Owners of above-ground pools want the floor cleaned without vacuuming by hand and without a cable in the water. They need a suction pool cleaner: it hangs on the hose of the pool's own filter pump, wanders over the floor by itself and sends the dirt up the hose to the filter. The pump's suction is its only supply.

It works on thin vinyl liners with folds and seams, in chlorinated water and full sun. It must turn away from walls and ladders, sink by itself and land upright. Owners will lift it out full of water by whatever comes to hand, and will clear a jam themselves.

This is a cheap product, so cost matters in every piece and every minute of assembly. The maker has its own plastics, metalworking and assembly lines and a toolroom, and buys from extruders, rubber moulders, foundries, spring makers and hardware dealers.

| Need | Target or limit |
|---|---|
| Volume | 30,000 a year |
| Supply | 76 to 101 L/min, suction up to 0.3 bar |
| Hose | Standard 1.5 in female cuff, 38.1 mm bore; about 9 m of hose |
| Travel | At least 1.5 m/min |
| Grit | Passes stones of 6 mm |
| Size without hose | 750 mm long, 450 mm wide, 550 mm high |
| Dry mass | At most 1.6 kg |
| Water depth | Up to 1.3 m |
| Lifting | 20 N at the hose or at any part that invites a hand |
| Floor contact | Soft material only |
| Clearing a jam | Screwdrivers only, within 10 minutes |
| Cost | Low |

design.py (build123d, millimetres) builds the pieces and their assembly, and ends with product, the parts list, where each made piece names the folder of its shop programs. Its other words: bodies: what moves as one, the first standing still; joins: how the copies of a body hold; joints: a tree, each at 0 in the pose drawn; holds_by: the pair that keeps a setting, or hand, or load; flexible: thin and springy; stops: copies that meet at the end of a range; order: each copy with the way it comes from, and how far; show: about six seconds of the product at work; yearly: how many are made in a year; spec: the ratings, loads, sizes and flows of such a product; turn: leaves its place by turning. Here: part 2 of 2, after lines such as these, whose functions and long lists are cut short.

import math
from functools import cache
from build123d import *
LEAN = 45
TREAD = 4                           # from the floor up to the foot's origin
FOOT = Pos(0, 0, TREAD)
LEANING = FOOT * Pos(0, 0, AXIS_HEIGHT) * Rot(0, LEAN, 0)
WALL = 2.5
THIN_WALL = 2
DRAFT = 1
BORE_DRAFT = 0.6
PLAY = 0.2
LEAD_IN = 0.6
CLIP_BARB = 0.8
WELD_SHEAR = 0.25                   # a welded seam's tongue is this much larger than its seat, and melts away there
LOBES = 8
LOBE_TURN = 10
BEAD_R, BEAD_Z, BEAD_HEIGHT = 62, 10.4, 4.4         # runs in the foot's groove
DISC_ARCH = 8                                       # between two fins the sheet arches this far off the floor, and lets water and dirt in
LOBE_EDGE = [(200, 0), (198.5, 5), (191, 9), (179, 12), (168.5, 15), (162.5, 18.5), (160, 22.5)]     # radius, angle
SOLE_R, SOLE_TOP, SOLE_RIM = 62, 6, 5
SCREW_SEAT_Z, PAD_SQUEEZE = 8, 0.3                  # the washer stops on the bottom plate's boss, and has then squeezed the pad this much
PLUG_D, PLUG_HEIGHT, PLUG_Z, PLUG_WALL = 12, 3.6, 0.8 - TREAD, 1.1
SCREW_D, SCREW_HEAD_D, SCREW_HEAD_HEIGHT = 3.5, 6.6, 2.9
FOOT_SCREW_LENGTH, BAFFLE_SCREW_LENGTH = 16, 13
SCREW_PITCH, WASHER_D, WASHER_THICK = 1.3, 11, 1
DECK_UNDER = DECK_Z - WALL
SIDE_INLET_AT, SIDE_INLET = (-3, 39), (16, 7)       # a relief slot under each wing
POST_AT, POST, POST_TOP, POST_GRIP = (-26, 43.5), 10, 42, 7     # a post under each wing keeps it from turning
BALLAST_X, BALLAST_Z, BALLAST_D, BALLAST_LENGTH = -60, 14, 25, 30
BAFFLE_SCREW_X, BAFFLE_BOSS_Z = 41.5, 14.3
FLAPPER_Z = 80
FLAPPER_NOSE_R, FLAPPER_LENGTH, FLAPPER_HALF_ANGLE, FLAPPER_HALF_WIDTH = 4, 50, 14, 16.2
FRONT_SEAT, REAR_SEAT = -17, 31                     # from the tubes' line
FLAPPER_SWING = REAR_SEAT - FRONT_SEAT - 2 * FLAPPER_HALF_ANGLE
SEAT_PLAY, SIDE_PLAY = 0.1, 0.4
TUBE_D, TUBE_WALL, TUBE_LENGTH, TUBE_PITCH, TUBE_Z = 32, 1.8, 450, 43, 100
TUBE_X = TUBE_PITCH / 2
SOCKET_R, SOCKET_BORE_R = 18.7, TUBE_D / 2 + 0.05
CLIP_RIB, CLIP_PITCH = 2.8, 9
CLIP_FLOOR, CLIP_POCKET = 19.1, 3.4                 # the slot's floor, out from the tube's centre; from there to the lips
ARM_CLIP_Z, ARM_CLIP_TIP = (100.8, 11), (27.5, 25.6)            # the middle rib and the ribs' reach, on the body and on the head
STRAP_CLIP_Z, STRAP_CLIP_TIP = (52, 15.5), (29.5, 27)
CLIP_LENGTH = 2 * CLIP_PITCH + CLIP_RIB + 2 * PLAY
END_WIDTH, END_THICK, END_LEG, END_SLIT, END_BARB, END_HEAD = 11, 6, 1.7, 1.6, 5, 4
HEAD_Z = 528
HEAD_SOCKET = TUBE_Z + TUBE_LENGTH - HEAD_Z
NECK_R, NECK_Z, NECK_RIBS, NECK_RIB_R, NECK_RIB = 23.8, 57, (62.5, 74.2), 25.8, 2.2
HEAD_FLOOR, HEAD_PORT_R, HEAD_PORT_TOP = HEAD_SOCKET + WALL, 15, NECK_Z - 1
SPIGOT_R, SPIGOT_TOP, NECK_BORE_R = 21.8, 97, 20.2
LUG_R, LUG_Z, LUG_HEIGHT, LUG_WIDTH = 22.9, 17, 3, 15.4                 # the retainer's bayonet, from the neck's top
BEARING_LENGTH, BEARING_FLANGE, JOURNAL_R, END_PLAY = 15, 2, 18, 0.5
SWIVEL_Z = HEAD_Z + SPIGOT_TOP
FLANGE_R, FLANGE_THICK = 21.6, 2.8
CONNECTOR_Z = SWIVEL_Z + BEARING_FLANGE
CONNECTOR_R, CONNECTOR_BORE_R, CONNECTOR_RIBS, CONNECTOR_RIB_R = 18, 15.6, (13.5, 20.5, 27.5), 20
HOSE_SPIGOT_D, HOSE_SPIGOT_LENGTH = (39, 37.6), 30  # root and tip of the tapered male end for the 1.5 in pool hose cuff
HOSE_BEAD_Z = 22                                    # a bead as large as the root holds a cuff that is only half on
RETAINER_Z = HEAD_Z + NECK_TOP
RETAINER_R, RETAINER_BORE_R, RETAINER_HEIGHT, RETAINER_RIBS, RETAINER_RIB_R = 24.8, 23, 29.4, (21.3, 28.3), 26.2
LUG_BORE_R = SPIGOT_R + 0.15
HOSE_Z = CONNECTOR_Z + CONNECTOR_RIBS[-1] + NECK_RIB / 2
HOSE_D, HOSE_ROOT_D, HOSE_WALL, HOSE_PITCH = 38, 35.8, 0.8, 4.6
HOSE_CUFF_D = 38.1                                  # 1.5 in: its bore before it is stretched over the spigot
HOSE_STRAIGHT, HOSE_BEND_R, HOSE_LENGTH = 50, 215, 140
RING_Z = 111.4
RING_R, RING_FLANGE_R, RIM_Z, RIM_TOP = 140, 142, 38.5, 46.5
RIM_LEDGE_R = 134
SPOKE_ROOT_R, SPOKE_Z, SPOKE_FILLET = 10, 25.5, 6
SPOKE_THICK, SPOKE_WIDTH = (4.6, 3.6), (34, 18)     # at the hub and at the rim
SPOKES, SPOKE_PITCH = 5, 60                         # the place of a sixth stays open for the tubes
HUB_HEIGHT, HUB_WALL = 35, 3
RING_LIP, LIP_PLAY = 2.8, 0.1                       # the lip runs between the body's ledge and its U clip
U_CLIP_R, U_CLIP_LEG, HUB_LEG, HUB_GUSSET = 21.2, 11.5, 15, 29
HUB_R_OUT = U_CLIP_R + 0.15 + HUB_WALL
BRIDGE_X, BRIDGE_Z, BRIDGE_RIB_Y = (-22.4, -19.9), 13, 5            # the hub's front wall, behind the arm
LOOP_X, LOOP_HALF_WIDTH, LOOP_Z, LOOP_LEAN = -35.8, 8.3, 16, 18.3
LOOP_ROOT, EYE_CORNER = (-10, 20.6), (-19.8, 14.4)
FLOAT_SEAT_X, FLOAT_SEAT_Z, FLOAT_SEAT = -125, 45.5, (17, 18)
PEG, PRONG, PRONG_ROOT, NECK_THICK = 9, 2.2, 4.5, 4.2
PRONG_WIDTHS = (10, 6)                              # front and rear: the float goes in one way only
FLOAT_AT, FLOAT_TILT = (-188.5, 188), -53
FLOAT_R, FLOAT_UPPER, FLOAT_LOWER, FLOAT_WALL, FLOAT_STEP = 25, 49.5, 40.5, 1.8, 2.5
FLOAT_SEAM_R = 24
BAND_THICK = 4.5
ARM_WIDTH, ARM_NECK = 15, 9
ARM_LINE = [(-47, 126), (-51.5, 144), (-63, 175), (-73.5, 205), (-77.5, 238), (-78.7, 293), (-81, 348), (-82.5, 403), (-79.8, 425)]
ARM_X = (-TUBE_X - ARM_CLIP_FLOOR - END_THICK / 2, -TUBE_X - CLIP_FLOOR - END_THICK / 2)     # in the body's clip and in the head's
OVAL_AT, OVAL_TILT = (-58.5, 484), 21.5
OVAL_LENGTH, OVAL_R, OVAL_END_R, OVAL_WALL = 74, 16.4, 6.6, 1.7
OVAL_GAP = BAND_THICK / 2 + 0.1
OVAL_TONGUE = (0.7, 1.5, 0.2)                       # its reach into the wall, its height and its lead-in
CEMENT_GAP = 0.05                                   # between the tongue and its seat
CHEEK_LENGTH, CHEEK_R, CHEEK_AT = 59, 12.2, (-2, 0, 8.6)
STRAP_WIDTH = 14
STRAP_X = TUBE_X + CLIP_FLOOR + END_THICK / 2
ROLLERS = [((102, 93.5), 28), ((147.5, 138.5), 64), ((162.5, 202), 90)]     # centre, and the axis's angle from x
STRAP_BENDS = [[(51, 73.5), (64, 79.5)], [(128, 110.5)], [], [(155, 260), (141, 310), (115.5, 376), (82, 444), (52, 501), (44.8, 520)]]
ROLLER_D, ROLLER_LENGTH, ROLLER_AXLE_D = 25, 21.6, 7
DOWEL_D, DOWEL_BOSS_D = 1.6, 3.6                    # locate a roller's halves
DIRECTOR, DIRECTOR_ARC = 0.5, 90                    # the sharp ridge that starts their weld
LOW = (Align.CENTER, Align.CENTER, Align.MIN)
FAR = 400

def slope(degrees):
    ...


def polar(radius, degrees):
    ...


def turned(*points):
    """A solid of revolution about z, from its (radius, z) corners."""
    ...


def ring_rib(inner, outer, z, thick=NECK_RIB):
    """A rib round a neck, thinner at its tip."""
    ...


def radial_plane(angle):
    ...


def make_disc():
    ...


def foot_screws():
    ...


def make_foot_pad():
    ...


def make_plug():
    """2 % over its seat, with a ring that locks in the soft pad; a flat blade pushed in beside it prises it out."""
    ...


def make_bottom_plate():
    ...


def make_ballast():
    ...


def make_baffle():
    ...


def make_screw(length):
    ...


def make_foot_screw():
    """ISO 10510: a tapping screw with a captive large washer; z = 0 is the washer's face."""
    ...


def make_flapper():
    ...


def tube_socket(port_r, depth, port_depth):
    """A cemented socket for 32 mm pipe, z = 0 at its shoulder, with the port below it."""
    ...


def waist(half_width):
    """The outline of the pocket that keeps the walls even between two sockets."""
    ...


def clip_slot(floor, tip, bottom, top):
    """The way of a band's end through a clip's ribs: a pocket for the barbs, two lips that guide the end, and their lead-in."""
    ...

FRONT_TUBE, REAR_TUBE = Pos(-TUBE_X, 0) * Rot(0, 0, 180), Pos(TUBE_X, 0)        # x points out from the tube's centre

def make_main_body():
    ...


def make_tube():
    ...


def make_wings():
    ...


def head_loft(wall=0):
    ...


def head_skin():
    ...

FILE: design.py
@cache
def head_outlet():
    taper, mouth = (SPIGOT_TOP - HEAD_FLOOR) * slope(BORE_DRAFT), NECK_BORE_R + LEAD_IN / 2
    with BuildPart() as outlet:
        add(turned((0, HEAD_FLOOR), (NECK_BORE_R - taper, HEAD_FLOOR), (NECK_BORE_R, SPIGOT_TOP - LEAD_IN), (mouth, SPIGOT_TOP), (mouth, SPIGOT_TOP + 1), (0, SPIGOT_TOP + 1)))
        with BuildPart(mode=Mode.PRIVATE) as within:
            add(head_loft(WALL))
            with Locations((0, 0, NECK_Z)):
                Cylinder(NECK_R + 1, SPIGOT_TOP, align=LOW)
        add(within.part, mode=Mode.INTERSECT)
    return outlet.part


@cache
def head_inlets():
    """Both sockets with their ports, the pocket between them, and the slots of the two clips."""
    with BuildPart() as within:
        add(head_loft(WALL))
        with Locations((0, 0, HEAD_SOCKET + 0.5)):
            Box(FAR, FAR, FAR, align=(Align.CENTER, Align.CENTER, Align.MAX))
    with BuildPart() as inlets:
        with Locations(*[Pos(side * TUBE_X, 0, HEAD_SOCKET) * Rot(180, 0, 0) for side in (-1, 1)]):
            add(tube_socket(HEAD_PORT_R, HEAD_SOCKET, HEAD_PORT_TOP - HEAD_SOCKET))
        add(within.part, mode=Mode.INTERSECT)
        extrude(Plane.XY.offset(-1) * waist(SOCKET_R - WALL), amount=HEAD_SOCKET + 1, taper=BORE_DRAFT)
        for place, middle, tip in ((FRONT_TUBE, ARM_CLIP_Z[1], ARM_CLIP_TIP[1]), (REAR_TUBE, STRAP_CLIP_Z[1], STRAP_CLIP_TIP[1])):
            add(place * clip_slot(CLIP_FLOOR, tip, -1, middle + CLIP_LENGTH / 2 + 1))
    return inlets.part


def make_head():
    with BuildPart() as head:
        add(head_skin())
        add(head_inlets(), mode=Mode.SUBTRACT)
        add(head_outlet(), mode=Mode.SUBTRACT)
    return head.part


def make_swivel_bearing():
    seat, bore, taper = NECK_BORE_R - 0.15, JOURNAL_R + PLAY, BEARING_LENGTH * slope(BORE_DRAFT)
    with BuildPart() as bearing:
        add(turned((bore, -BEARING_LENGTH), (seat - taper - 0.4, -BEARING_LENGTH), (seat - taper, LEAD_IN - BEARING_LENGTH), (seat, 0), (NECK_BORE_R + 0.8, 0), (NECK_BORE_R + 1.1, 0.3), (FLANGE_R, 0.3),
                   (FLANGE_R, BEARING_FLANGE), (bore + taper + LEAD_IN, BEARING_FLANGE), (bore + taper, BEARING_FLANGE - LEAD_IN)))
    return bearing.part


def connector_bore():
    bottom, top = -BEARING_LENGTH - BEARING_FLANGE, HOSE_Z - CONNECTOR_Z + HOSE_SPIGOT_LENGTH
    return turned((0, bottom - 1), (CONNECTOR_BORE_R, bottom - 1), (CONNECTOR_BORE_R + (top - bottom) * slope(BORE_DRAFT), top + 1), (0, top + 1))


def make_hose_connector():
    bottom, shoulder = -BEARING_LENGTH - BEARING_FLANGE, HOSE_Z - CONNECTOR_Z
    root, tip = (d / 2 for d in HOSE_SPIGOT_D)
    top, bead = shoulder + HOSE_SPIGOT_LENGTH, shoulder + HOSE_BEAD_Z
    with BuildPart() as connector:
        add(turned((0, bottom), (JOURNAL_R - LEAD_IN, bottom), (JOURNAL_R, bottom + 1), (JOURNAL_R, 0), (FLANGE_R, 0.15), (FLANGE_R, FLANGE_THICK - 0.1),
                   (CONNECTOR_RIB_R, FLANGE_THICK), (CONNECTOR_RIB_R, 7), (CONNECTOR_R, 8), (CONNECTOR_R, shoulder - 1), (root, shoulder - 1),
                   (tip, top - 1), (tip - LEAD_IN, top), (0, top)))
        add(turned((0, bead - 1), (tip, bead - 1), (root, bead), (tip, bead + 3), (0, bead + 3)))
        for z in CONNECTOR_RIBS:
            add(ring_rib(CONNECTOR_R - 0.5, CONNECTOR_RIB_R, z, 3 if z < CONNECTOR_RIBS[-1] else NECK_RIB))
        add(connector_bore(), mode=Mode.SUBTRACT)
    return connector.part


def retainer_windows():
    """A window through the lip over each lug, for the blade that moulds its top."""
    top = RETAINER_HEIGHT + 1
    draft = (top - LUG_Z) * slope(BORE_DRAFT)
    with BuildPart() as windows:
        with BuildSketch(Plane.XY.offset(LUG_Z - 0.1)):
            Rectangle(LUG_WIDTH, 4 * RETAINER_R)
        extrude(amount=top - LUG_Z, taper=-BORE_DRAFT)
        add(turned((LUG_BORE_R, LUG_Z - 1), (RETAINER_BORE_R + 0.15, LUG_Z - 1), (RETAINER_BORE_R + 0.15 + draft, top), (LUG_BORE_R - draft, top)), mode=Mode.INTERSECT)
    return windows.part


def make_retainer():
    """A bayonet collar: it is set on the neck's top rib and given a quarter turn by hand. The connector's flange turns freely under its lip."""
    lip, mouth = CONNECTOR_Z + FLANGE_THICK + END_PLAY - RETAINER_Z, CONNECTOR_RIB_R + 0.3
    with BuildPart() as lugs:
        add(turned((LUG_BORE_R, LUG_Z - LUG_HEIGHT), (RETAINER_R - 1, LUG_Z - LUG_HEIGHT - LEAD_IN), (RETAINER_R - 1, LUG_Z - 0.1), (LUG_BORE_R, LUG_Z - 0.1)))
        Box(LUG_WIDTH, 4 * RETAINER_R, 2 * RETAINER_HEIGHT, mode=Mode.INTERSECT)
    with BuildPart() as retainer:
        add(turned((RETAINER_BORE_R + lip * slope(BORE_DRAFT), 0), (RETAINER_R + PLAY, 0), (RETAINER_R, RETAINER_HEIGHT), (mouth, RETAINER_HEIGHT), (mouth, lip), (RETAINER_BORE_R, lip)))
        for z in RETAINER_RIBS:
            add(ring_rib(RETAINER_R - 0.5, RETAINER_RIB_R, z))
        add(lugs.part)
        add(retainer_windows(), mode=Mode.SUBTRACT)
    return retainer.part


def make_hose():
    """The first of ten 914 mm sections of corrugated 1.5 in hose, with its female cuff; cut short"""
    def station(s):
        turn = max(s - HOSE_STRAIGHT, 0) / HOSE_BEND_R
        origin = (HOSE_BEND_R * (1 - math.cos(turn)), 0, min(s, HOSE_STRAIGHT) + HOSE_BEND_R * math.sin(turn))
        return Plane(origin, x_dir=(0, 1, 0), z_dir=(math.sin(turn), 0, math.cos(turn)))

    def radius(s):
        past = min(max((s - HOSE_SPIGOT_LENGTH) / (2 * HOSE_PITCH), 0), 1)
        wave = (1 - math.cos(2 * math.pi * s / HOSE_PITCH)) / 2
        return past * (HOSE_ROOT_D + wave * (HOSE_D - HOSE_ROOT_D)) / 2 + (1 - past) * (cuff + HOSE_WALL - 0.1 + wave)

    cuff, bore, steps = HOSE_CUFF_D / 2, HOSE_ROOT_D / 2 - HOSE_WALL, 6
    with BuildPart() as hose:
        add([Solid.make_loft([Wire.make_circle(radius(s), station(s)) for i in range(steps + 1) for s in [(k + i / steps) * HOSE_PITCH]])
             for k in range(int(HOSE_LENGTH / HOSE_PITCH))])
        add(turned((0, 0), (cuff + 0.5, 0), (cuff, 1), (cuff, HOSE_SPIGOT_LENGTH + 0.3), (bore, HOSE_SPIGOT_LENGTH + 2 * HOSE_PITCH), (bore, HOSE_STRAIGHT), (0, HOSE_STRAIGHT)), mode=Mode.SUBTRACT)
        with BuildSketch(station(HOSE_STRAIGHT)):
            Circle(bore)
        revolve(axis=Axis((HOSE_BEND_R, 0, HOSE_STRAIGHT), (0, 1, 0)), revolution_arc=45, mode=Mode.SUBTRACT)
    return hose.part


# ---------------------------------------------------------------- deflector ring and its float

def u_outline(radius, leg):
    """Round toward -x, with straight sides to x = leg."""
    with BuildSketch() as outline:
        with BuildLine():
            ThreePointArc((0, radius), (-radius, 0), (0, -radius))
            Polyline((0, -radius), (leg, -radius), (leg, radius), (0, radius))
        make_face()
    return outline.sketch


def spoke_side(share, to_z):
    """All that lies between this height and the dished spokes, at this share of their thickness."""
    hub, rim = SPOKE_Z + share * SPOKE_THICK[0], RIM_Z + share * SPOKE_THICK[1]
    return turned((0, to_z), (0, hub), (SPOKE_ROOT_R, hub), (RIM_LEDGE_R - 2, rim), (RING_R - 1, rim), (RING_R - 1, to_z))


def loop(wall, bottom, top, back):
    """The eye that the float arm passes through. Its front leans out under the spoke, and its sides run back through these corners into the hub."""
    with BuildPart() as solid:
        for z in (bottom, top):
            spread = (z - LOOP_Z) * slope(DRAFT)
            side = [(LOOP_X - wall - (z - LOOP_Z) * slope(LOOP_LEAN), LOOP_HALF_WIDTH + wall + spread), *((x + spread / 2, y + spread) for x, y in back)]
            with BuildSketch(Plane.XY.offset(z)) as plan:
                Polygon(*[(x, -y) for x, y in side], *side[::-1], align=None)
                fillet(plan.vertices().group_by(Axis.X)[-1], 1)
                fillet(plan.vertices().group_by(Axis.X)[0], 2 + wall)
        loft()
    return solid.part


def ring_eye():
    return loop(0, BRIDGE_Z, RIM_TOP, [EYE_CORNER, (BRIDGE_X[0], LOOP_HALF_WIDTH + 1)])


def arm_notch():
    """Where the arm leaves its clip, it passes through the foot of the hub."""
    with BuildPart() as notch:
        with BuildSketch(Plane.XY.offset(BRIDGE_Z)):
            Rectangle(2 * HUB_R_OUT, 2 * LOOP_HALF_WIDTH, align=(Align.MAX, Align.CENTER))
        extrude(amount=-BRIDGE_Z - 1, taper=-BORE_DRAFT)
    return notch.part


@cache
def ring_hub_room():
    top, bore, mouth = RIM_TOP, SOCKET_R + 0.15, TUBE_PITCH
    with BuildPart() as room:
        with BuildSketch(Plane.XY.offset(RING_LIP)):
            add(u_outline(U_CLIP_R + 0.15, mouth))
        extrude(amount=top - RING_LIP, taper=-BORE_DRAFT)
        # a tab on each side locks behind the body's U clip
        with BuildSketch(Plane.XY.offset(RING_LIP)):
            for side in (1, -1):
                tab = [(U_CLIP_LEG + 0.3, U_CLIP_R + 1), (U_CLIP_LEG + 0.3, U_CLIP_R - CLIP_BARB), (U_CLIP_LEG + 1, U_CLIP_R - CLIP_BARB), (HUB_LEG - 0.3, U_CLIP_R + 0.4)]
                Polygon(*[(x, side * y) for x, y in tab][::side], align=None)
        extrude(amount=CLIP_RIB, mode=Mode.SUBTRACT)
        # the lip runs under the U clip
        with BuildSketch(Plane.XY.offset(-1)):
            add(u_outline(bore, mouth))
        extrude(amount=RING_LIP + 1)
    return room.part


def ring_hub():
    """A U whose legs run on as gussets under the rear spokes."""
    with BuildPart() as hub:
        with BuildSketch():
            add(u_outline(HUB_R_OUT, HUB_GUSSET))
        extrude(amount=HUB_HEIGHT, taper=-DRAFT)
        with BuildSketch(Plane.XZ):
            Polygon((HUB_LEG, 0), (HUB_LEG + 0.2, BRIDGE_Z), (HUB_GUSSET, SPOKE_Z + 4), (HUB_GUSSET, HUB_HEIGHT), (RING_R, HUB_HEIGHT), (RING_R, 0), align=None)
        extrude(amount=RING_R, both=True, mode=Mode.SUBTRACT)
    return hub.part


def hub_bridge():
    """A flat wall closes the hub behind the arm, and two ribs on it bear on the tube."""
    with BuildPart() as bridge:
        with BuildSketch(Plane.XY.offset(BRIDGE_Z)):
            with Locations((BRIDGE_X[1], 0)):
                Rectangle(THIN_WALL, 2 * LOOP_HALF_WIDTH + THIN_WALL, align=(Align.MAX, Align.CENTER))
        extrude(amount=HUB_HEIGHT - BRIDGE_Z, taper=BORE_DRAFT)
        with BuildSketch(Plane.XY.offset(BRIDGE_Z)):
            with Locations((BRIDGE_X[1] - 1, BRIDGE_RIB_Y), (BRIDGE_X[1] - 1, -BRIDGE_RIB_Y)):
                Rectangle(TUBE_D / 2, THIN_WALL, align=(Align.MIN, Align.CENTER))
            Circle(TUBE_D / 2 + 0.05, mode=Mode.SUBTRACT)
        extrude(amount=HUB_HEIGHT - BRIDGE_Z, taper=BORE_DRAFT)
        add(spoke_side(1, 0), mode=Mode.INTERSECT)
    return bridge.part


def float_seat_room():
    """The hollow under the float's seat."""
    with BuildPart() as room:
        with BuildSketch(Plane.XY.offset(FLOAT_SEAT_Z - WALL)):
            with Locations((FLOAT_SEAT_X, 0)):
                RectangleRounded(FLOAT_SEAT[0] - 2 * THIN_WALL, FLOAT_SEAT[1] - 2 * THIN_WALL, 2)
        extrude(amount=-RIM_TOP / 3, taper=-DRAFT)
    return room.part


def make_ring():
    with BuildPart() as spider:
        add(spoke_side(0, RIM_TOP))
        with BuildSketch(Plane.XY.offset(RIM_TOP)) as windows:
            Circle(RIM_LEDGE_R)
            with PolarLocations(0, SPOKES, start_angle=SPOKE_PITCH, angular_range=SPOKES * SPOKE_PITCH):
                side = list(zip((SPOKE_ROOT_R + 4, RING_R), SPOKE_WIDTH))
                Polygon(*[(r, -width / 2) for r, width in side], *[(r, width / 2) for r, width in side[::-1]], align=None, mode=Mode.SUBTRACT)
            Circle(HUB_R_OUT, mode=Mode.SUBTRACT)
            fillet([corner for corner in windows.vertices() if math.hypot(corner.X, corner.Y) > HUB_R_OUT + 2 and abs(corner.Y) > 1], SPOKE_FILLET)
        extrude(amount=-RIM_TOP / 2, taper=-DRAFT, mode=Mode.SUBTRACT)
        # the hub, the eye and the wall between them rise into the spokes, and end flush with their top
        add(ring_hub())
        add(loop(WALL, LOOP_Z, HUB_HEIGHT, [LOOP_ROOT]))
        add(spoke_side(1, 0), mode=Mode.INTERSECT)
        add(ring_hub_room(), mode=Mode.SUBTRACT)
        add(hub_bridge())
        add([ring_eye(), arm_notch()], mode=Mode.SUBTRACT)
    with BuildPart() as ring:
        add(turned((RING_R - WALL, RIM_Z), (RING_R - 0.2, RIM_Z), (RING_R, RIM_TOP - 1.6), (RING_FLANGE_R, RIM_TOP - 1.6), (RING_FLANGE_R, RIM_TOP), (RING_R - WALL + 0.2, RIM_TOP)))
        add(spider.part)
        # the float's seat
        with BuildSketch(Plane.XY.offset(FLOAT_SEAT_Z)):
            with Locations((FLOAT_SEAT_X, 0)):
                RectangleRounded(*FLOAT_SEAT, 4)
        extrude(amount=RIM_Z + 0.5 - FLOAT_SEAT_Z, taper=-DRAFT)
        add(float_seat_room(), mode=Mode.SUBTRACT)
        with BuildSketch(Plane((FLOAT_SEAT_X, 0, FLOAT_SEAT_Z))):
            for end, width in zip((Align.MAX, Align.MIN), PRONG_WIDTHS):
                Rectangle((PEG + PLAY) / 2, width + PLAY, align=(end, Align.CENTER))
        extrude(amount=1.5 * WALL, both=True, mode=Mode.SUBTRACT)
    return ring.part


def dome(radius, height):
    """Half an egg on z = 0; a negative height hangs below."""
    with BuildPart() as solid:
        with BuildSketch(Plane.XZ):
            with BuildLine():
                Bezier((radius, 0), (radius, 0.56 * height), (0.6 * radius, height), (0, height))
                Polyline((0, height), (0, 0), (radius, 0))
            make_face()
        revolve(axis=Axis.Z)
    return solid.part


FLOAT_PLACE = Pos(FLOAT_AT[0], 0, FLOAT_AT[1]) * Rot(0, FLOAT_TILT, 0)


def float_lower_room():
    with BuildPart() as room:
        add(dome(FLOAT_R - FLOAT_WALL - 0.1, FLOAT_WALL - FLOAT_LOWER))
        add(turned((0, 0), (FLOAT_R - FLOAT_WALL - 0.1, 0), (FLOAT_R - FLOAT_WALL, FLOAT_STEP + 1), (0, FLOAT_STEP + 1)))
    return room.part


def make_float_lower():
    seat = FLOAT_PLACE.inverse() * Pos(FLOAT_SEAT_X - TUBE_X, 0, RING_Z + FLOAT_SEAT_Z)
    half, slot, catch = PEG / 2, PEG / 2 - PRONG, -WALL - 0.25
    with BuildPart() as peg:
        # the neck
        with BuildSketch(Plane.XZ):
            with BuildLine():
                Polyline((half + 1.5, 0.6), (-half - 1.5, 0.6), (-9, 2.5), (-15, 6), (-9, 15))
                Spline((-9, 15), (-2, 13), (4.5, 7.5), (half + 1.5, 0.6))
            make_face()
            SlotCenterToCenter(2 * PRONG_ROOT, 2 * slot + 1, rotation=90, mode=Mode.SUBTRACT)
        extrude(amount=NECK_THICK / 2, both=True)
        # an arch with two shoulders, and two prongs that snap through the ring's seat
        with BuildSketch(Plane.XZ):
            with BuildLine():
                prong = [(half, PRONG_ROOT), (half, 1.8), (half + 2.5, 1.8), (half + 2.5, 0), (half, 0), (half, catch), (half + CLIP_BARB, catch),
                         (half + CLIP_BARB, catch - 0.7), (half - 0.8, catch - 3), (slot, catch - 3), (slot, PRONG_ROOT)]
                for side in (1, -1):
                    Polyline(*[(side * x, z) for x, z in prong])
                for r in (half, slot):
                    ThreePointArc((r, PRONG_ROOT), (0, PRONG_ROOT + r), (-r, PRONG_ROOT))
            make_face()
        extrude(amount=PRONG_WIDTHS[0] / 2, both=True, taper=BORE_DRAFT)
        # the rear prong is the narrower
        for side in (Align.MIN, Align.MAX):
            with Locations((0, PRONG_WIDTHS[1] / (2 if side == Align.MIN else -2), 0)):
                Box(PEG, PEG, PEG, align=(Align.MIN, side, Align.MAX), mode=Mode.SUBTRACT)
    with BuildPart() as lower:
        add(dome(FLOAT_R, -FLOAT_LOWER))
        # the tongue of the shear joint
        add(turned((0, 0), (FLOAT_SEAM_R + WELD_SHEAR, 0), (FLOAT_SEAM_R + WELD_SHEAR, FLOAT_STEP - 0.3), (FLOAT_SEAM_R - 0.05, FLOAT_STEP), (0, FLOAT_STEP)))
        add(seat * peg.part)
        add(float_lower_room(), mode=Mode.SUBTRACT)
    return lower.part


def make_float_upper():
    with BuildPart() as upper:
        add(dome(FLOAT_R, FLOAT_UPPER))
        add(turned((0, 0), (FLOAT_R + 0.4, 0), (FLOAT_R + 0.3, 0.8), (FLOAT_R - 1, 2), (0, 2)))
        add(dome(FLOAT_R - FLOAT_WALL, FLOAT_UPPER - FLOAT_WALL), mode=Mode.SUBTRACT)
        # its seat: a lead-in that centres the tongue, the wall that it melts into, and room for the melt above
        lead = FLOAT_SEAM_R + WELD_SHEAR + 0.05
        add(turned((0, 0), (lead, 0), (lead, LEAD_IN), (FLOAT_SEAM_R, LEAD_IN + 0.3), (FLOAT_SEAM_R, FLOAT_STEP + 0.5), (0, FLOAT_STEP + 0.5)), mode=Mode.SUBTRACT)
    return upper.part


# ---------------------------------------------------------------- float arm and bumper strap

def band_section(width, thick, corner):
    """Crowned faces give the draft; the edges are round."""
    half, edge = width / 2, thick / 2 - width / 30
    with BuildSketch() as section:
        with BuildLine():
            for side in (1, -1):
                ThreePointArc((-half, side * edge), (0, side * thick / 2), (half, side * edge))
                Line((side * half, edge), (side * half, -edge))
        make_face()
        fillet(section.vertices(), corner)
    return section.sketch


def band(width, points, ways=None, thick=BAND_THICK, corner=1, free=(0, 1)):
    """A band along a line of (x, z) points, with these directions at its ends. The free ends have draft."""
    spots = [Vector(x, 0, z) for x, z, *_ in points]
    line = Edge.make_spline(spots, [Vector(way.X, 0, way.Y) for way in ways]) if ways else Edge.make_line(*spots)
    steps = max(12, round(line.length / 8)) if ways else 1
    section = band_section(width, thick, corner)
    with BuildPart() as solid:
        loft([Plane(line @ (k / steps), x_dir=(0, 1, 0), z_dir=line % (k / steps)) * section for k in range(steps + 1)])
        for end in free:
            outward = (line % end) * (1 if end else -1)
            with BuildSketch(Plane(line @ end, x_dir=outward, z_dir=outward.cross(Vector(0, 1, 0)))):
                Polygon((-0.02, 0), (-width * slope(2 * DRAFT), -width), (1, -width), (1, width), (-width * slope(2 * DRAFT), width), align=None)
            extrude(amount=thick, both=True, mode=Mode.SUBTRACT)
    return solid.part


def neck(width, start, end):
    """A narrower, straight piece of band that runs 1 mm into its neighbours."""
    way = (Vector(end) - Vector(start)).normalized()
    return band(width, [Vector(start) - way, Vector(end) + way], thick=BAND_THICK - PLAY, corner=PLAY, free=())


def along(centre, angle, length):
    """The two ends of a straight of this length."""
    return [Vector(centre) + polar(side * length / 2, angle) for side in (-1, 1)]


def end_slits(depth):
    """The two slits that free the spring legs of a band's end. They are widest at x = depth, where their blades come from."""
    with BuildPart() as slits:
        with BuildSketch(Plane.YZ.offset(depth)):
            with GridLocations(END_WIDTH - 2 * END_LEG - END_SLIT, 0, 2, 1):
                SlotOverall(CLIP_LENGTH, END_SLIT + 0.1, rotation=90)
        extrude(amount=-2 * depth, taper=BORE_DRAFT)
    return slits.part


@cache
def band_end(width):
    """The end of a band, about the middle of its clip: z runs toward its head, and the clip's floor lies at -x.
    Pressed in, the legs give and their barbs snap behind the middle rib's lips; pinched between the ribs, they let go."""
    half, edge, catch = CLIP_LENGTH / 2, END_WIDTH / 2, CLIP_POCKET - END_THICK / 2 - 0.1
    with BuildPart() as barbs:
        with BuildSketch(Plane.XY.offset(-END_BARB / 2)):
            side = [(0.6 - END_THICK / 2, edge - 0.1), (catch - 0.3, edge + CLIP_BARB + 0.1), (catch, edge + CLIP_BARB + 0.1)]
            Polygon(*[(x, -y) for x, y in side], *side[::-1], align=None)
        extrude(amount=END_BARB)
    with BuildPart() as end:
        add(band(END_WIDTH, [(0, -half - 1), (0, half + 1)], thick=END_THICK, corner=PLAY))
        add(barbs.part)
        add(end_slits(-END_THICK / 2), mode=Mode.SUBTRACT)
        # the head takes the pull
        add(band(width, [(0, half), (0, half + END_HEAD)], thick=END_THICK + PLAY))
    return end.part


def clip_places(xs, zs):
    """Where a band's two ends lie, in the body's clip and in the head's."""
    return [Plane((x, 0, z), x_dir=(math.copysign(1, x), 0, 0), z_dir=(0, 0, way)).location for x, z, way in zip(xs, (zs[0], HEAD_Z + zs[1]), (-1, 1))]


ARM_ENDS, STRAP_ENDS = clip_places(ARM_X, ARM_CLIP_Z), clip_places((STRAP_X, STRAP_X), STRAP_CLIP_Z)


def clipped(place):
    """The two ends of the straight that lies in a clip."""
    return along((place.position.X, place.position.Z), 90, CLIP_LENGTH)


def make_float_arm():
    """A bow from the body to the head, clipped at both ends like the strap; it carries the oval."""
    oval_way, up = polar(1, 90 - OVAL_TILT), Vector(0, 1)
    start, end = along(OVAL_AT, 90 - OVAL_TILT, OVAL_LENGTH + PLAY)
    low, high = map(clipped, ARM_ENDS)
    with BuildPart() as arm:
        add(band(ARM_WIDTH, [low[1], *ARM_LINE, start], [up, oval_way]))
        add(neck(ARM_NECK, start, end))
        add(band(ARM_WIDTH, [end, high[0]], [oval_way, up]))
        with Locations(*ARM_ENDS):
            add(band_end(ARM_WIDTH))
    return arm.part


def lemon(length, radius, end_radius):
    """A pointed oval about x, with shallow cones for ends."""
    with BuildPart() as solid:
        with BuildSketch():
            with BuildLine():
                half = length / 2
                side = ThreePointArc((0.3 - half, end_radius), (0, radius), (half - 0.3, end_radius))
                Polyline(side @ 1, (half, 0), (-half, 0), side @ 0)
            make_face()
        revolve(axis=Axis.X)
    return solid.part


def dowels(inner_r):
    """Bosses at +y and -y inside a half shell, a dowel on the one and its hole in the other."""
    y = inner_r - DOWEL_D / 4
    boss = turned((0, 0), (DOWEL_BOSS_D / 2, 0), (DOWEL_BOSS_D / 2 + 0.2, inner_r), (0, inner_r))
    pin = turned((0, -DOWEL_D), (DOWEL_D / 2 - 0.3, -DOWEL_D), (DOWEL_D / 2, 0.4 - DOWEL_D), (DOWEL_D / 2, 0), (0, 0))
    hole = turned((0, 0), (DOWEL_D / 2 + 0.3, 0), (DOWEL_D / 2 + 0.1, 0.3), (DOWEL_D / 2 + 0.1, DOWEL_D + 0.4), (0, DOWEL_D + 0.4))
    return [Pos(0, y) * boss, Pos(0, -y) * boss], Pos(0, y) * pin, Pos(0, -y) * hole


def oval_slot():
    """The way of the arm's neck through the oval."""
    with BuildPart() as slot:
        with BuildSketch(Plane.YZ):
            Trapezoid(2 * OVAL_GAP + 0.05, ARM_NECK / 2 + 0.1, 90 - BORE_DRAFT, align=(Align.CENTER, Align.MIN))
        extrude(amount=OVAL_LENGTH, both=True)
    return slot.part


def oval_tongue(side, grow, bottom, top):
    """The outline of one chamber at the seam, grown into its walls."""
    half, wall = OVAL_LENGTH / 2 - OVAL_WALL - 0.15 + grow, OVAL_GAP + OVAL_WALL - grow
    with BuildPart() as solid:
        with BuildSketch(Plane.XY.offset(bottom)):
            with BuildLine():
                rim = ThreePointArc((-half, side * (OVAL_END_R - 0.8 + 0.6 * grow)), (0, side * (OVAL_R - OVAL_WALL + grow)), (half, side * (OVAL_END_R - 0.8 + 0.6 * grow)))
                Polyline(rim @ 1, (half, side * wall), (-half, side * wall), rim @ 0)
            make_face()
        extrude(amount=top - bottom)
    return solid.part


def make_oval_half():
    """Two like halves close round the arm. A tongue runs all round one chamber, and is cemented into the other half's seat."""
    reach, high, lead = OVAL_TONGUE
    with BuildPart() as room:
        add(lemon(OVAL_LENGTH - 2 * OVAL_WALL, OVAL_R - OVAL_WALL, OVAL_END_R - 0.8))
        with Locations(CHEEK_AT):
            add(lemon(CHEEK_LENGTH - 3 * OVAL_WALL, CHEEK_R - OVAL_WALL, 1))
        split(bisect_by=Plane.XY)
        # two walls beside the arm seal the chambers
        with BuildSketch(Plane.XY):
            with Locations(*[(0, side * (OVAL_GAP + (OVAL_WALL + 0.05) / 2)) for side in (1, -1)]):
                Rectangle(OVAL_LENGTH, OVAL_WALL - 0.05)
        extrude(amount=OVAL_R + CHEEK_AT[2], taper=-BORE_DRAFT, mode=Mode.SUBTRACT)
    with BuildPart() as half:
        add(lemon(OVAL_LENGTH, OVAL_R, OVAL_END_R))
        with Locations(CHEEK_AT):
            add(lemon(CHEEK_LENGTH, CHEEK_R, 1))
        split(bisect_by=Plane.XY)
        add(room.part, mode=Mode.SUBTRACT)
        add(oval_slot(), mode=Mode.SUBTRACT)
        with BuildPart() as tongue:
            # its tip slips into the seat, and lines the halves up
            add(oval_tongue(1, reach, -high, 0))
            chamfer(tongue.edges().group_by(Axis.Z)[0], lead)
            add(oval_tongue(1, 0, -high, 0), mode=Mode.SUBTRACT)
        add(oval_tongue(-1, reach + CEMENT_GAP, 0, high + CEMENT_GAP), mode=Mode.SUBTRACT)
    return half.part


def make_bumper_strap():
    low, high = map(clipped, STRAP_ENDS)
    axles = [along(centre, angle, ROLLER_LENGTH + 2 * SIDE_PLAY) for centre, angle in ROLLERS]
    straights = [low, *axles, high]
    with BuildPart() as strap:
        for before, bends, after in zip(straights, STRAP_BENDS, straights[1:]):
            add(band(STRAP_WIDTH, [before[1], *bends, after[0]], [(b - a).normalized() for a, b in (before, after)]))
        with Locations(*STRAP_ENDS):
            add(band_end(STRAP_WIDTH))
        for place in roller_places(1):
            with Locations(place):
                Cylinder(ROLLER_AXLE_D / 2, ROLLER_LENGTH + 2 * SIDE_PLAY + 1, rotation=(0, 90, 0))
    return strap.part


def half_place(centre, angle, side):
    """Where a half shell lies on a band: x along it, the dome to that side."""
    way = polar(1, angle)
    return Plane((centre[0], 0, centre[1]), x_dir=(way.X, 0, way.Y), z_dir=(0, side, 0)).location


def roller_places(*sides):
    return [half_place(centre, angle, side) for centre, angle in ROLLERS for side in sides]


def roller_bore():
    with BuildPart() as bore:
        Cylinder(ROLLER_AXLE_D / 2 + SIDE_PLAY, 2 * ROLLER_D, rotation=(0, 90, 0))
    return bore.part


def make_roller_half():
    r, inner = ROLLER_D / 2, ROLLER_D / 2 - THIN_WALL
    bosses, pin, hole = dowels(inner)
    end = lambda radius, length: math.sqrt(radius ** 2 - (length / 2 - 0.3) ** 2)
    with BuildPart() as room:
        add(lemon(ROLLER_LENGTH - 2 * THIN_WALL, inner, end(inner, ROLLER_LENGTH - 2 * THIN_WALL)))
        add(bosses, mode=Mode.SUBTRACT)
    with BuildPart() as half:
        add(lemon(ROLLER_LENGTH, r, end(r, ROLLER_LENGTH)))
        split(bisect_by=Plane.XY)
        add(room.part, mode=Mode.SUBTRACT)
        add(roller_bore(), mode=Mode.SUBTRACT)
        # an energy director along the middle of the rim, on the dowel's side
        with BuildSketch(radial_plane(90 - DIRECTOR_ARC / 2)):
            with Locations((r - THIN_WALL / 2 + 0.2, 0)):
                Polygon((-0.6 * DIRECTOR, 0), (0, -DIRECTOR), (0.6 * DIRECTOR, 0), align=None)
        revolve(axis=Axis.Z, revolution_arc=DIRECTOR_ARC)
        add(pin)
        add(hole, mode=Mode.SUBTRACT)
    return half.part

if __name__ == "__main__":
    plug, foot_screw, tube, oval_half, roller_half = make_plug(), make_foot_screw(), make_tube(), make_oval_half(), make_roller_half()
    screw_places, head_down = [FOOT * place for place in foot_screws().locations], Rot(180, 0, 0)
    assembly = Compound(children=[
        Rot(0, 0, LOBE_TURN) * make_disc(),  # Disc-1
        LEANING * make_main_body(),  # Main body-1
        FOOT * make_bottom_plate(),  # Bottom plate-1
        FOOT * Pos(BALLAST_X, 0, BALLAST_Z) * make_ballast(),  # Ballast-1
        LEANING * Pos(0, 0, FLAPPER_Z) * Rot(0, FLAPPER_HALF_ANGLE - REAR_SEAT, 0) * make_flapper(),  # Flapper-1
        FOOT * make_baffle(),  # Baffle-1
        FOOT * Pos(BAFFLE_SCREW_X, 0, BAFFLE_BOSS_Z - WALL) * head_down * make_screw(BAFFLE_SCREW_LENGTH),  # Baffle screw-1
        FOOT * make_foot_pad(),  # Foot pad-1
        *[place * Pos(0, 0, SCREW_SEAT_Z) * head_down * foot_screw for place in screw_places],  # Foot screw
        *[place * Pos(0, 0, PLUG_Z) * plug for place in screw_places],  # Plug
        FOOT * make_wings(),  # Wings-1
        *[LEANING * Pos(side * TUBE_X, 0, TUBE_Z) * tube for side in (-1, 1)],  # Drive tube
        LEANING * Pos(0, 0, HEAD_Z) * make_head(),  # Swivel head-1
        LEANING * Pos(0, 0, SWIVEL_Z) * make_swivel_bearing(),  # Swivel bearing-1
        LEANING * Pos(0, 0, CONNECTOR_Z) * make_hose_connector(),  # Hose connector-1
        LEANING * Pos(0, 0, RETAINER_Z) * make_retainer(),  # Swivel retainer-1
        LEANING * Pos(0, 0, HOSE_Z) * make_hose(),  # Hose-1
        LEANING * Pos(-TUBE_X, 0, RING_Z) * make_ring(),  # Deflector ring-1
        LEANING * FLOAT_PLACE * make_float_lower(),  # Float lower half-1
        LEANING * FLOAT_PLACE * make_float_upper(),  # Float upper half-1
        LEANING * make_float_arm(),  # Float arm-1
        *[LEANING * half_place(OVAL_AT, 90 - OVAL_TILT, side) * oval_half for side in (-1, 1)],  # Oval half
        LEANING * make_bumper_strap(),  # Bumper strap-1
        *[LEANING * place * roller_half for place in roller_places(-1, 1)],  # Roller half
    ])


def spot(x, z):
    """A point of the leaning pieces, in the product."""
    return list((LEANING * Pos(x, 0, z)).position)


def way(x, z):
    """A direction of the leaning pieces, in the product."""
    return list((Rot(0, LEAN, 0) * Pos(x, 0, z)).position)


def copies(name, count):
    return [f"{name}-{k + 1}" for k in range(count)]


BLUE, ORANGE, WHITE = "#0f4296 plastic", "#d5601c plastic", "#f4f0e0 plastic"
MADE = {"Disc": ("TPU", ORANGE), "Main body": ("ABS", BLUE), "Bottom plate": ("ABS", BLUE), "Ballast": ("stainless steel 316", "stainless steel"),
        "Flapper": ("acetal (POM)", WHITE), "Baffle": ("ABS", BLUE), "Foot pad": ("TPU", BLUE), "Plug": ("LDPE", "red plastic"),
        "Wings": ("PP", BLUE), "Drive tube": ("PVC", ORANGE), "Swivel head": ("ABS", BLUE), "Swivel bearing": ("acetal (POM)", WHITE),
        "Hose connector": ("ABS", BLUE), "Swivel retainer": ("PP", BLUE), "Deflector ring": ("PP", ORANGE), "Float lower half": ("PP", ORANGE),
        "Float upper half": ("PP", ORANGE), "Float arm": ("PP", ORANGE), "Oval half": ("ABS", BLUE), "Bumper strap": ("HDPE", BLUE), "Roller half": ("PP", BLUE)}
UP_TUBES, FRONT, REAR, BELOW, LEFT, RIGHT = way(0, 1), way(-1, 0), way(1, 0), [0, 0, -1], [0, -1, 0], [0, 1, 0]
ROLLER_HALVES = list(zip(copies("Roller half", 2 * len(ROLLERS))[::2], copies("Roller half", 2 * len(ROLLERS))[1::2]))

# There are no motors, cables or boards: the pool pump's suction, 76 to 101 L/min, is the only supply, and stopping the pump the only stop.
# The way in along the floor (the disc's arches, then 1110 mm2 of channels in the pad) takes 84 % of it, the two relief slots (200 mm2) the rest.
# The water runs at 0.25 m/s or more under the disc, and what passes the channels or the slots also passes the valve's 15 mm gap.
# By estimate that flow holds the disc down with 15 to 25 N, and each shutting of a tube jolts the cleaner on by 5 to 9 mm; the beat is
# still to be proved in a tank. Flooded, it weighs about 1.1 N.
# The plastics are compounds stabilised against sunlight and chlorine.
# The other hose sections, their weights, and the regulator at the skimmer that limits the suction are left out
product = {
    "name": "Suction pool cleaner",
    "yearly": 30000,
    "pieces": {**{name: {"folder": name.lower().replace(" ", "_"), "material": material, "finish": finish} for name, (material, finish) in MADE.items()},
               "Foot screw": {"bought": f"tapping screw with captive washer ISO 10510 ST{SCREW_D} x {FOOT_SCREW_LENGTH}, stainless", "finish": "stainless steel",
                              "material": "stainless steel 316", "grams": 2.2,
                              "threads": [{"male": True, "d": SCREW_D, "pitch": -SCREW_PITCH, "from": [0, 0, 0], "to": [0, 0, WASHER_THICK - FOOT_SCREW_LENGTH]}]},
               "Baffle screw": {"bought": f"TAPPING {SCREW_D}x{BAFFLE_SCREW_LENGTH}", "finish": "stainless steel", "material": "stainless steel 316"},
               "Hose": {"bought": "corrugated pool hose 38 mm with cuff", "finish": WHITE, "material": "LDPE", "grams": 18, "flexible": True}},
    "bodies": {"disc": ["Disc-1"],
               "body": ["Main body-1", "Bottom plate-1", "Ballast-1", "Baffle-1", "Baffle screw-1", "Foot pad-1", *copies("Foot screw", 4), *copies("Plug", 4), "Wings-1",
                        *copies("Drive tube", 2), "Swivel head-1", "Swivel bearing-1", "Swivel retainer-1", "Deflector ring-1", "Float lower half-1",
                        "Float upper half-1", "Bumper strap-1", "Float arm-1", *copies("Oval half", 2)],
               "flapper": ["Flapper-1"],
               "hose": ["Hose connector-1", "Hose-1"],
               **{f"roller {k + 1}": list(halves) for k, halves in enumerate(ROLLER_HALVES)}},
    "joins": [["Main body-1", "Bottom plate-1", "glue"],        # solvent cement; on the tubes, a grade for PVC in ABS
              *[[tube, socket, "glue"] for tube in copies("Drive tube", 2) for socket in ("Main body-1", "Swivel head-1")],
              ["Ballast-1", "Bottom plate-1", "glue"],         # bedded in epoxy
              *[[plug, "Foot pad-1", "press"] for plug in copies("Plug", 4)],
              ["Hose-1", "Hose connector-1", "press"],          # the standard friction cuff, twisted on and off by hand
              ["Swivel retainer-1", "Swivel head-1", "snap"],   # the bayonet's detents
              ["Wings-1", "Main body-1", "snap"],
              ["Deflector ring-1", "Main body-1", "snap"],
              ["Float lower half-1", "Deflector ring-1", "snap"],
              *[[bow, clip, "snap"] for bow in ("Bumper strap-1", "Float arm-1") for clip in ("Main body-1", "Swivel head-1")],
              ["Float upper half-1", "Float lower half-1", "weld"],     # spin welded
              ["Oval half-1", "Oval half-2", "glue"],                   # solvent cement, all round both chambers
              *[[*halves, "weld"] for halves in ROLLER_HALVES]],        # ultrasonic, under a horn that nests down to the seam
    # The cleaner's walk over the floor is no joint, so the disc stands still and the rest turns on it
    # The flapper has no pin: its nose rocks loose in the chamber's apex
    "joints": [{"name": "heading", "type": "hinge", "on": "disc", "moves": "body", "at": [0, 0, BEAD_Z + BEAD_HEIGHT / 2], "axis": [0, 0, 1]},
               {"name": "flapper", "type": "hinge", "on": "body", "moves": "flapper", "at": spot(0, FLAPPER_Z), "axis": RIGHT, "range": [0, FLAPPER_SWING], "holds_by": "load"},
               {"name": "swivel", "type": "hinge", "on": "body", "moves": "hose", "at": spot(0, SWIVEL_Z), "axis": UP_TUBES},
               *[{"name": f"roller {k + 1}", "type": "hinge", "on": "body", "moves": f"roller {k + 1}", "at": spot(*centre), "axis": way(*list(polar(1, angle))[:2])}
                 for k, (centre, angle) in enumerate(ROLLERS)]],
    "stops": [{"joint": "flapper", "at": 0, "between": ["Flapper-1", "Main body-1"]},
              {"joint": "flapper", "at": FLAPPER_SWING, "between": ["Flapper-1", "Main body-1"]}],
    "order": [{"group": "float", "steps": [{"put": ["Float lower half-1"]}, {"put": ["Float upper half-1"], "from": way(*list(polar(1, 90 - FLOAT_TILT))[:2]), "travel": 20}]},
              {"group": "arm", "steps": [{"put": ["Float arm-1"]}, {"put": ["Oval half-1"], "from": LEFT, "travel": 20}, {"put": ["Oval half-2"], "from": RIGHT, "travel": 20}]},
              {"group": "strap", "steps": [{"put": ["Bumper strap-1"]}, {"put": [left for left, _ in ROLLER_HALVES], "from": LEFT, "travel": 20},
                                           {"put": [right for _, right in ROLLER_HALVES], "from": RIGHT, "travel": 20}]},
              {"put": ["Bottom plate-1"]},
              {"put": ["Ballast-1"], "from": [0, 0, 1], "travel": 40},
              {"put": ["Main body-1"], "from": [0, 0, 1], "travel": 30},
              {"put": ["Flapper-1"], "from": way(0, -1), "travel": 140},
              {"put": ["Baffle-1"], "from": BELOW, "travel": 70},
              {"put": ["Baffle screw-1"], "from": BELOW, "travel": 20},
              {"put": copies("Drive tube", 2), "from": UP_TUBES, "travel": 40},
              {"put": ["Swivel head-1"], "from": UP_TUBES, "travel": 40},
              {"put": ["Swivel bearing-1"], "from": UP_TUBES, "travel": 25},
              {"put": ["Hose connector-1"], "from": UP_TUBES, "travel": 30},
              {"put": ["Swivel retainer-1"], "turn": {"at": spot(0, RETAINER_Z), "axis": UP_TUBES, "angle": 90}, "from": UP_TUBES, "travel": 85},
              {"put": ["Wings-1"], "path": [[0, 0, POST_GRIP + 1], way(-110, 0)]},
              {"put": ["Deflector ring-1"], "path": [way(-48, 0), way(0, 586)]},
              {"put": ["@arm"], "path": [way(-7, 0), way(-1, 3), way(0, 62), way(-20, 0)]},      # its lower end goes down through the ring's eye, then both ends are pressed home
              {"put": ["@float"], "from": UP_TUBES, "travel": 25},
              {"put": ["@strap"], "from": REAR, "travel": 25},
              {"put": ["Disc-1"], "from": BELOW, "travel": 30},
              {"put": ["Foot pad-1"], "from": BELOW, "travel": 30},
              {"put": copies("Foot screw", 4), "from": BELOW, "travel": 35},
              {"put": copies("Plug", 4), "from": BELOW, "travel": 10},
              {"put": ["Hose-1"], "from": UP_TUBES, "travel": 35}],
    "show": [{"move": {"flapper": FLAPPER_SWING * (beat % 2), "heading": heading, "swivel": -3 * heading,
                       **{f"roller {k + 1}": 36 * beat for k in range(len(ROLLERS))}}, "seconds": 0.3, "steady": True}
             for beat in range(1, 21) for heading in [round(40 * math.sin(beat * math.pi / 10))]],
    "spec": {"grams": 1475,
             "loads": [*[{"in": tube, "bar": 1} for tube in copies("Drive tube", 2)],      # the peak of the water hammer
                       # lifted out of the pool, full of water, by the ring, the strap, the arm or the hose
                       {"on": "Deflector ring-1", "newtons": 20, "way": UP_TUBES, "at": spot(-TUBE_X - RING_R, RING_Z + RIM_Z)},
                       {"on": "Bumper strap-1", "newtons": 20, "way": REAR, "at": spot(*STRAP_BENDS[-1][1])},
                       {"on": "Float arm-1", "newtons": 20, "way": FRONT, "at": spot(*ARM_LINE[5])},
                       {"on": "Hose connector-1", "newtons": 20, "way": UP_TUBES, "at": spot(0, HOSE_Z)}],
             # from the floor under one of the disc's arches, from the pad's mouth, and from a relief slot
             "flows": [{"of": "water", "bar": 0.3, "in": inlet, "out": spot(0, HOSE_Z + HOSE_STRAIGHT), "open": {"flapper": seat}, "bore": bore}
                       for inlet, bore in (([*list(polar(LOBE_EDGE[-1][0] - 2, LOBE_TURN + 180 / LOBES))[:2], DISC_ARCH / 2], 7), ([0, 0, TREAD + SOLE_TOP], 15),
                                           ([*SIDE_INLET_AT, TREAD + DECK_UNDER], 6))
                       for seat in (0, FLAPPER_SWING)]},
}
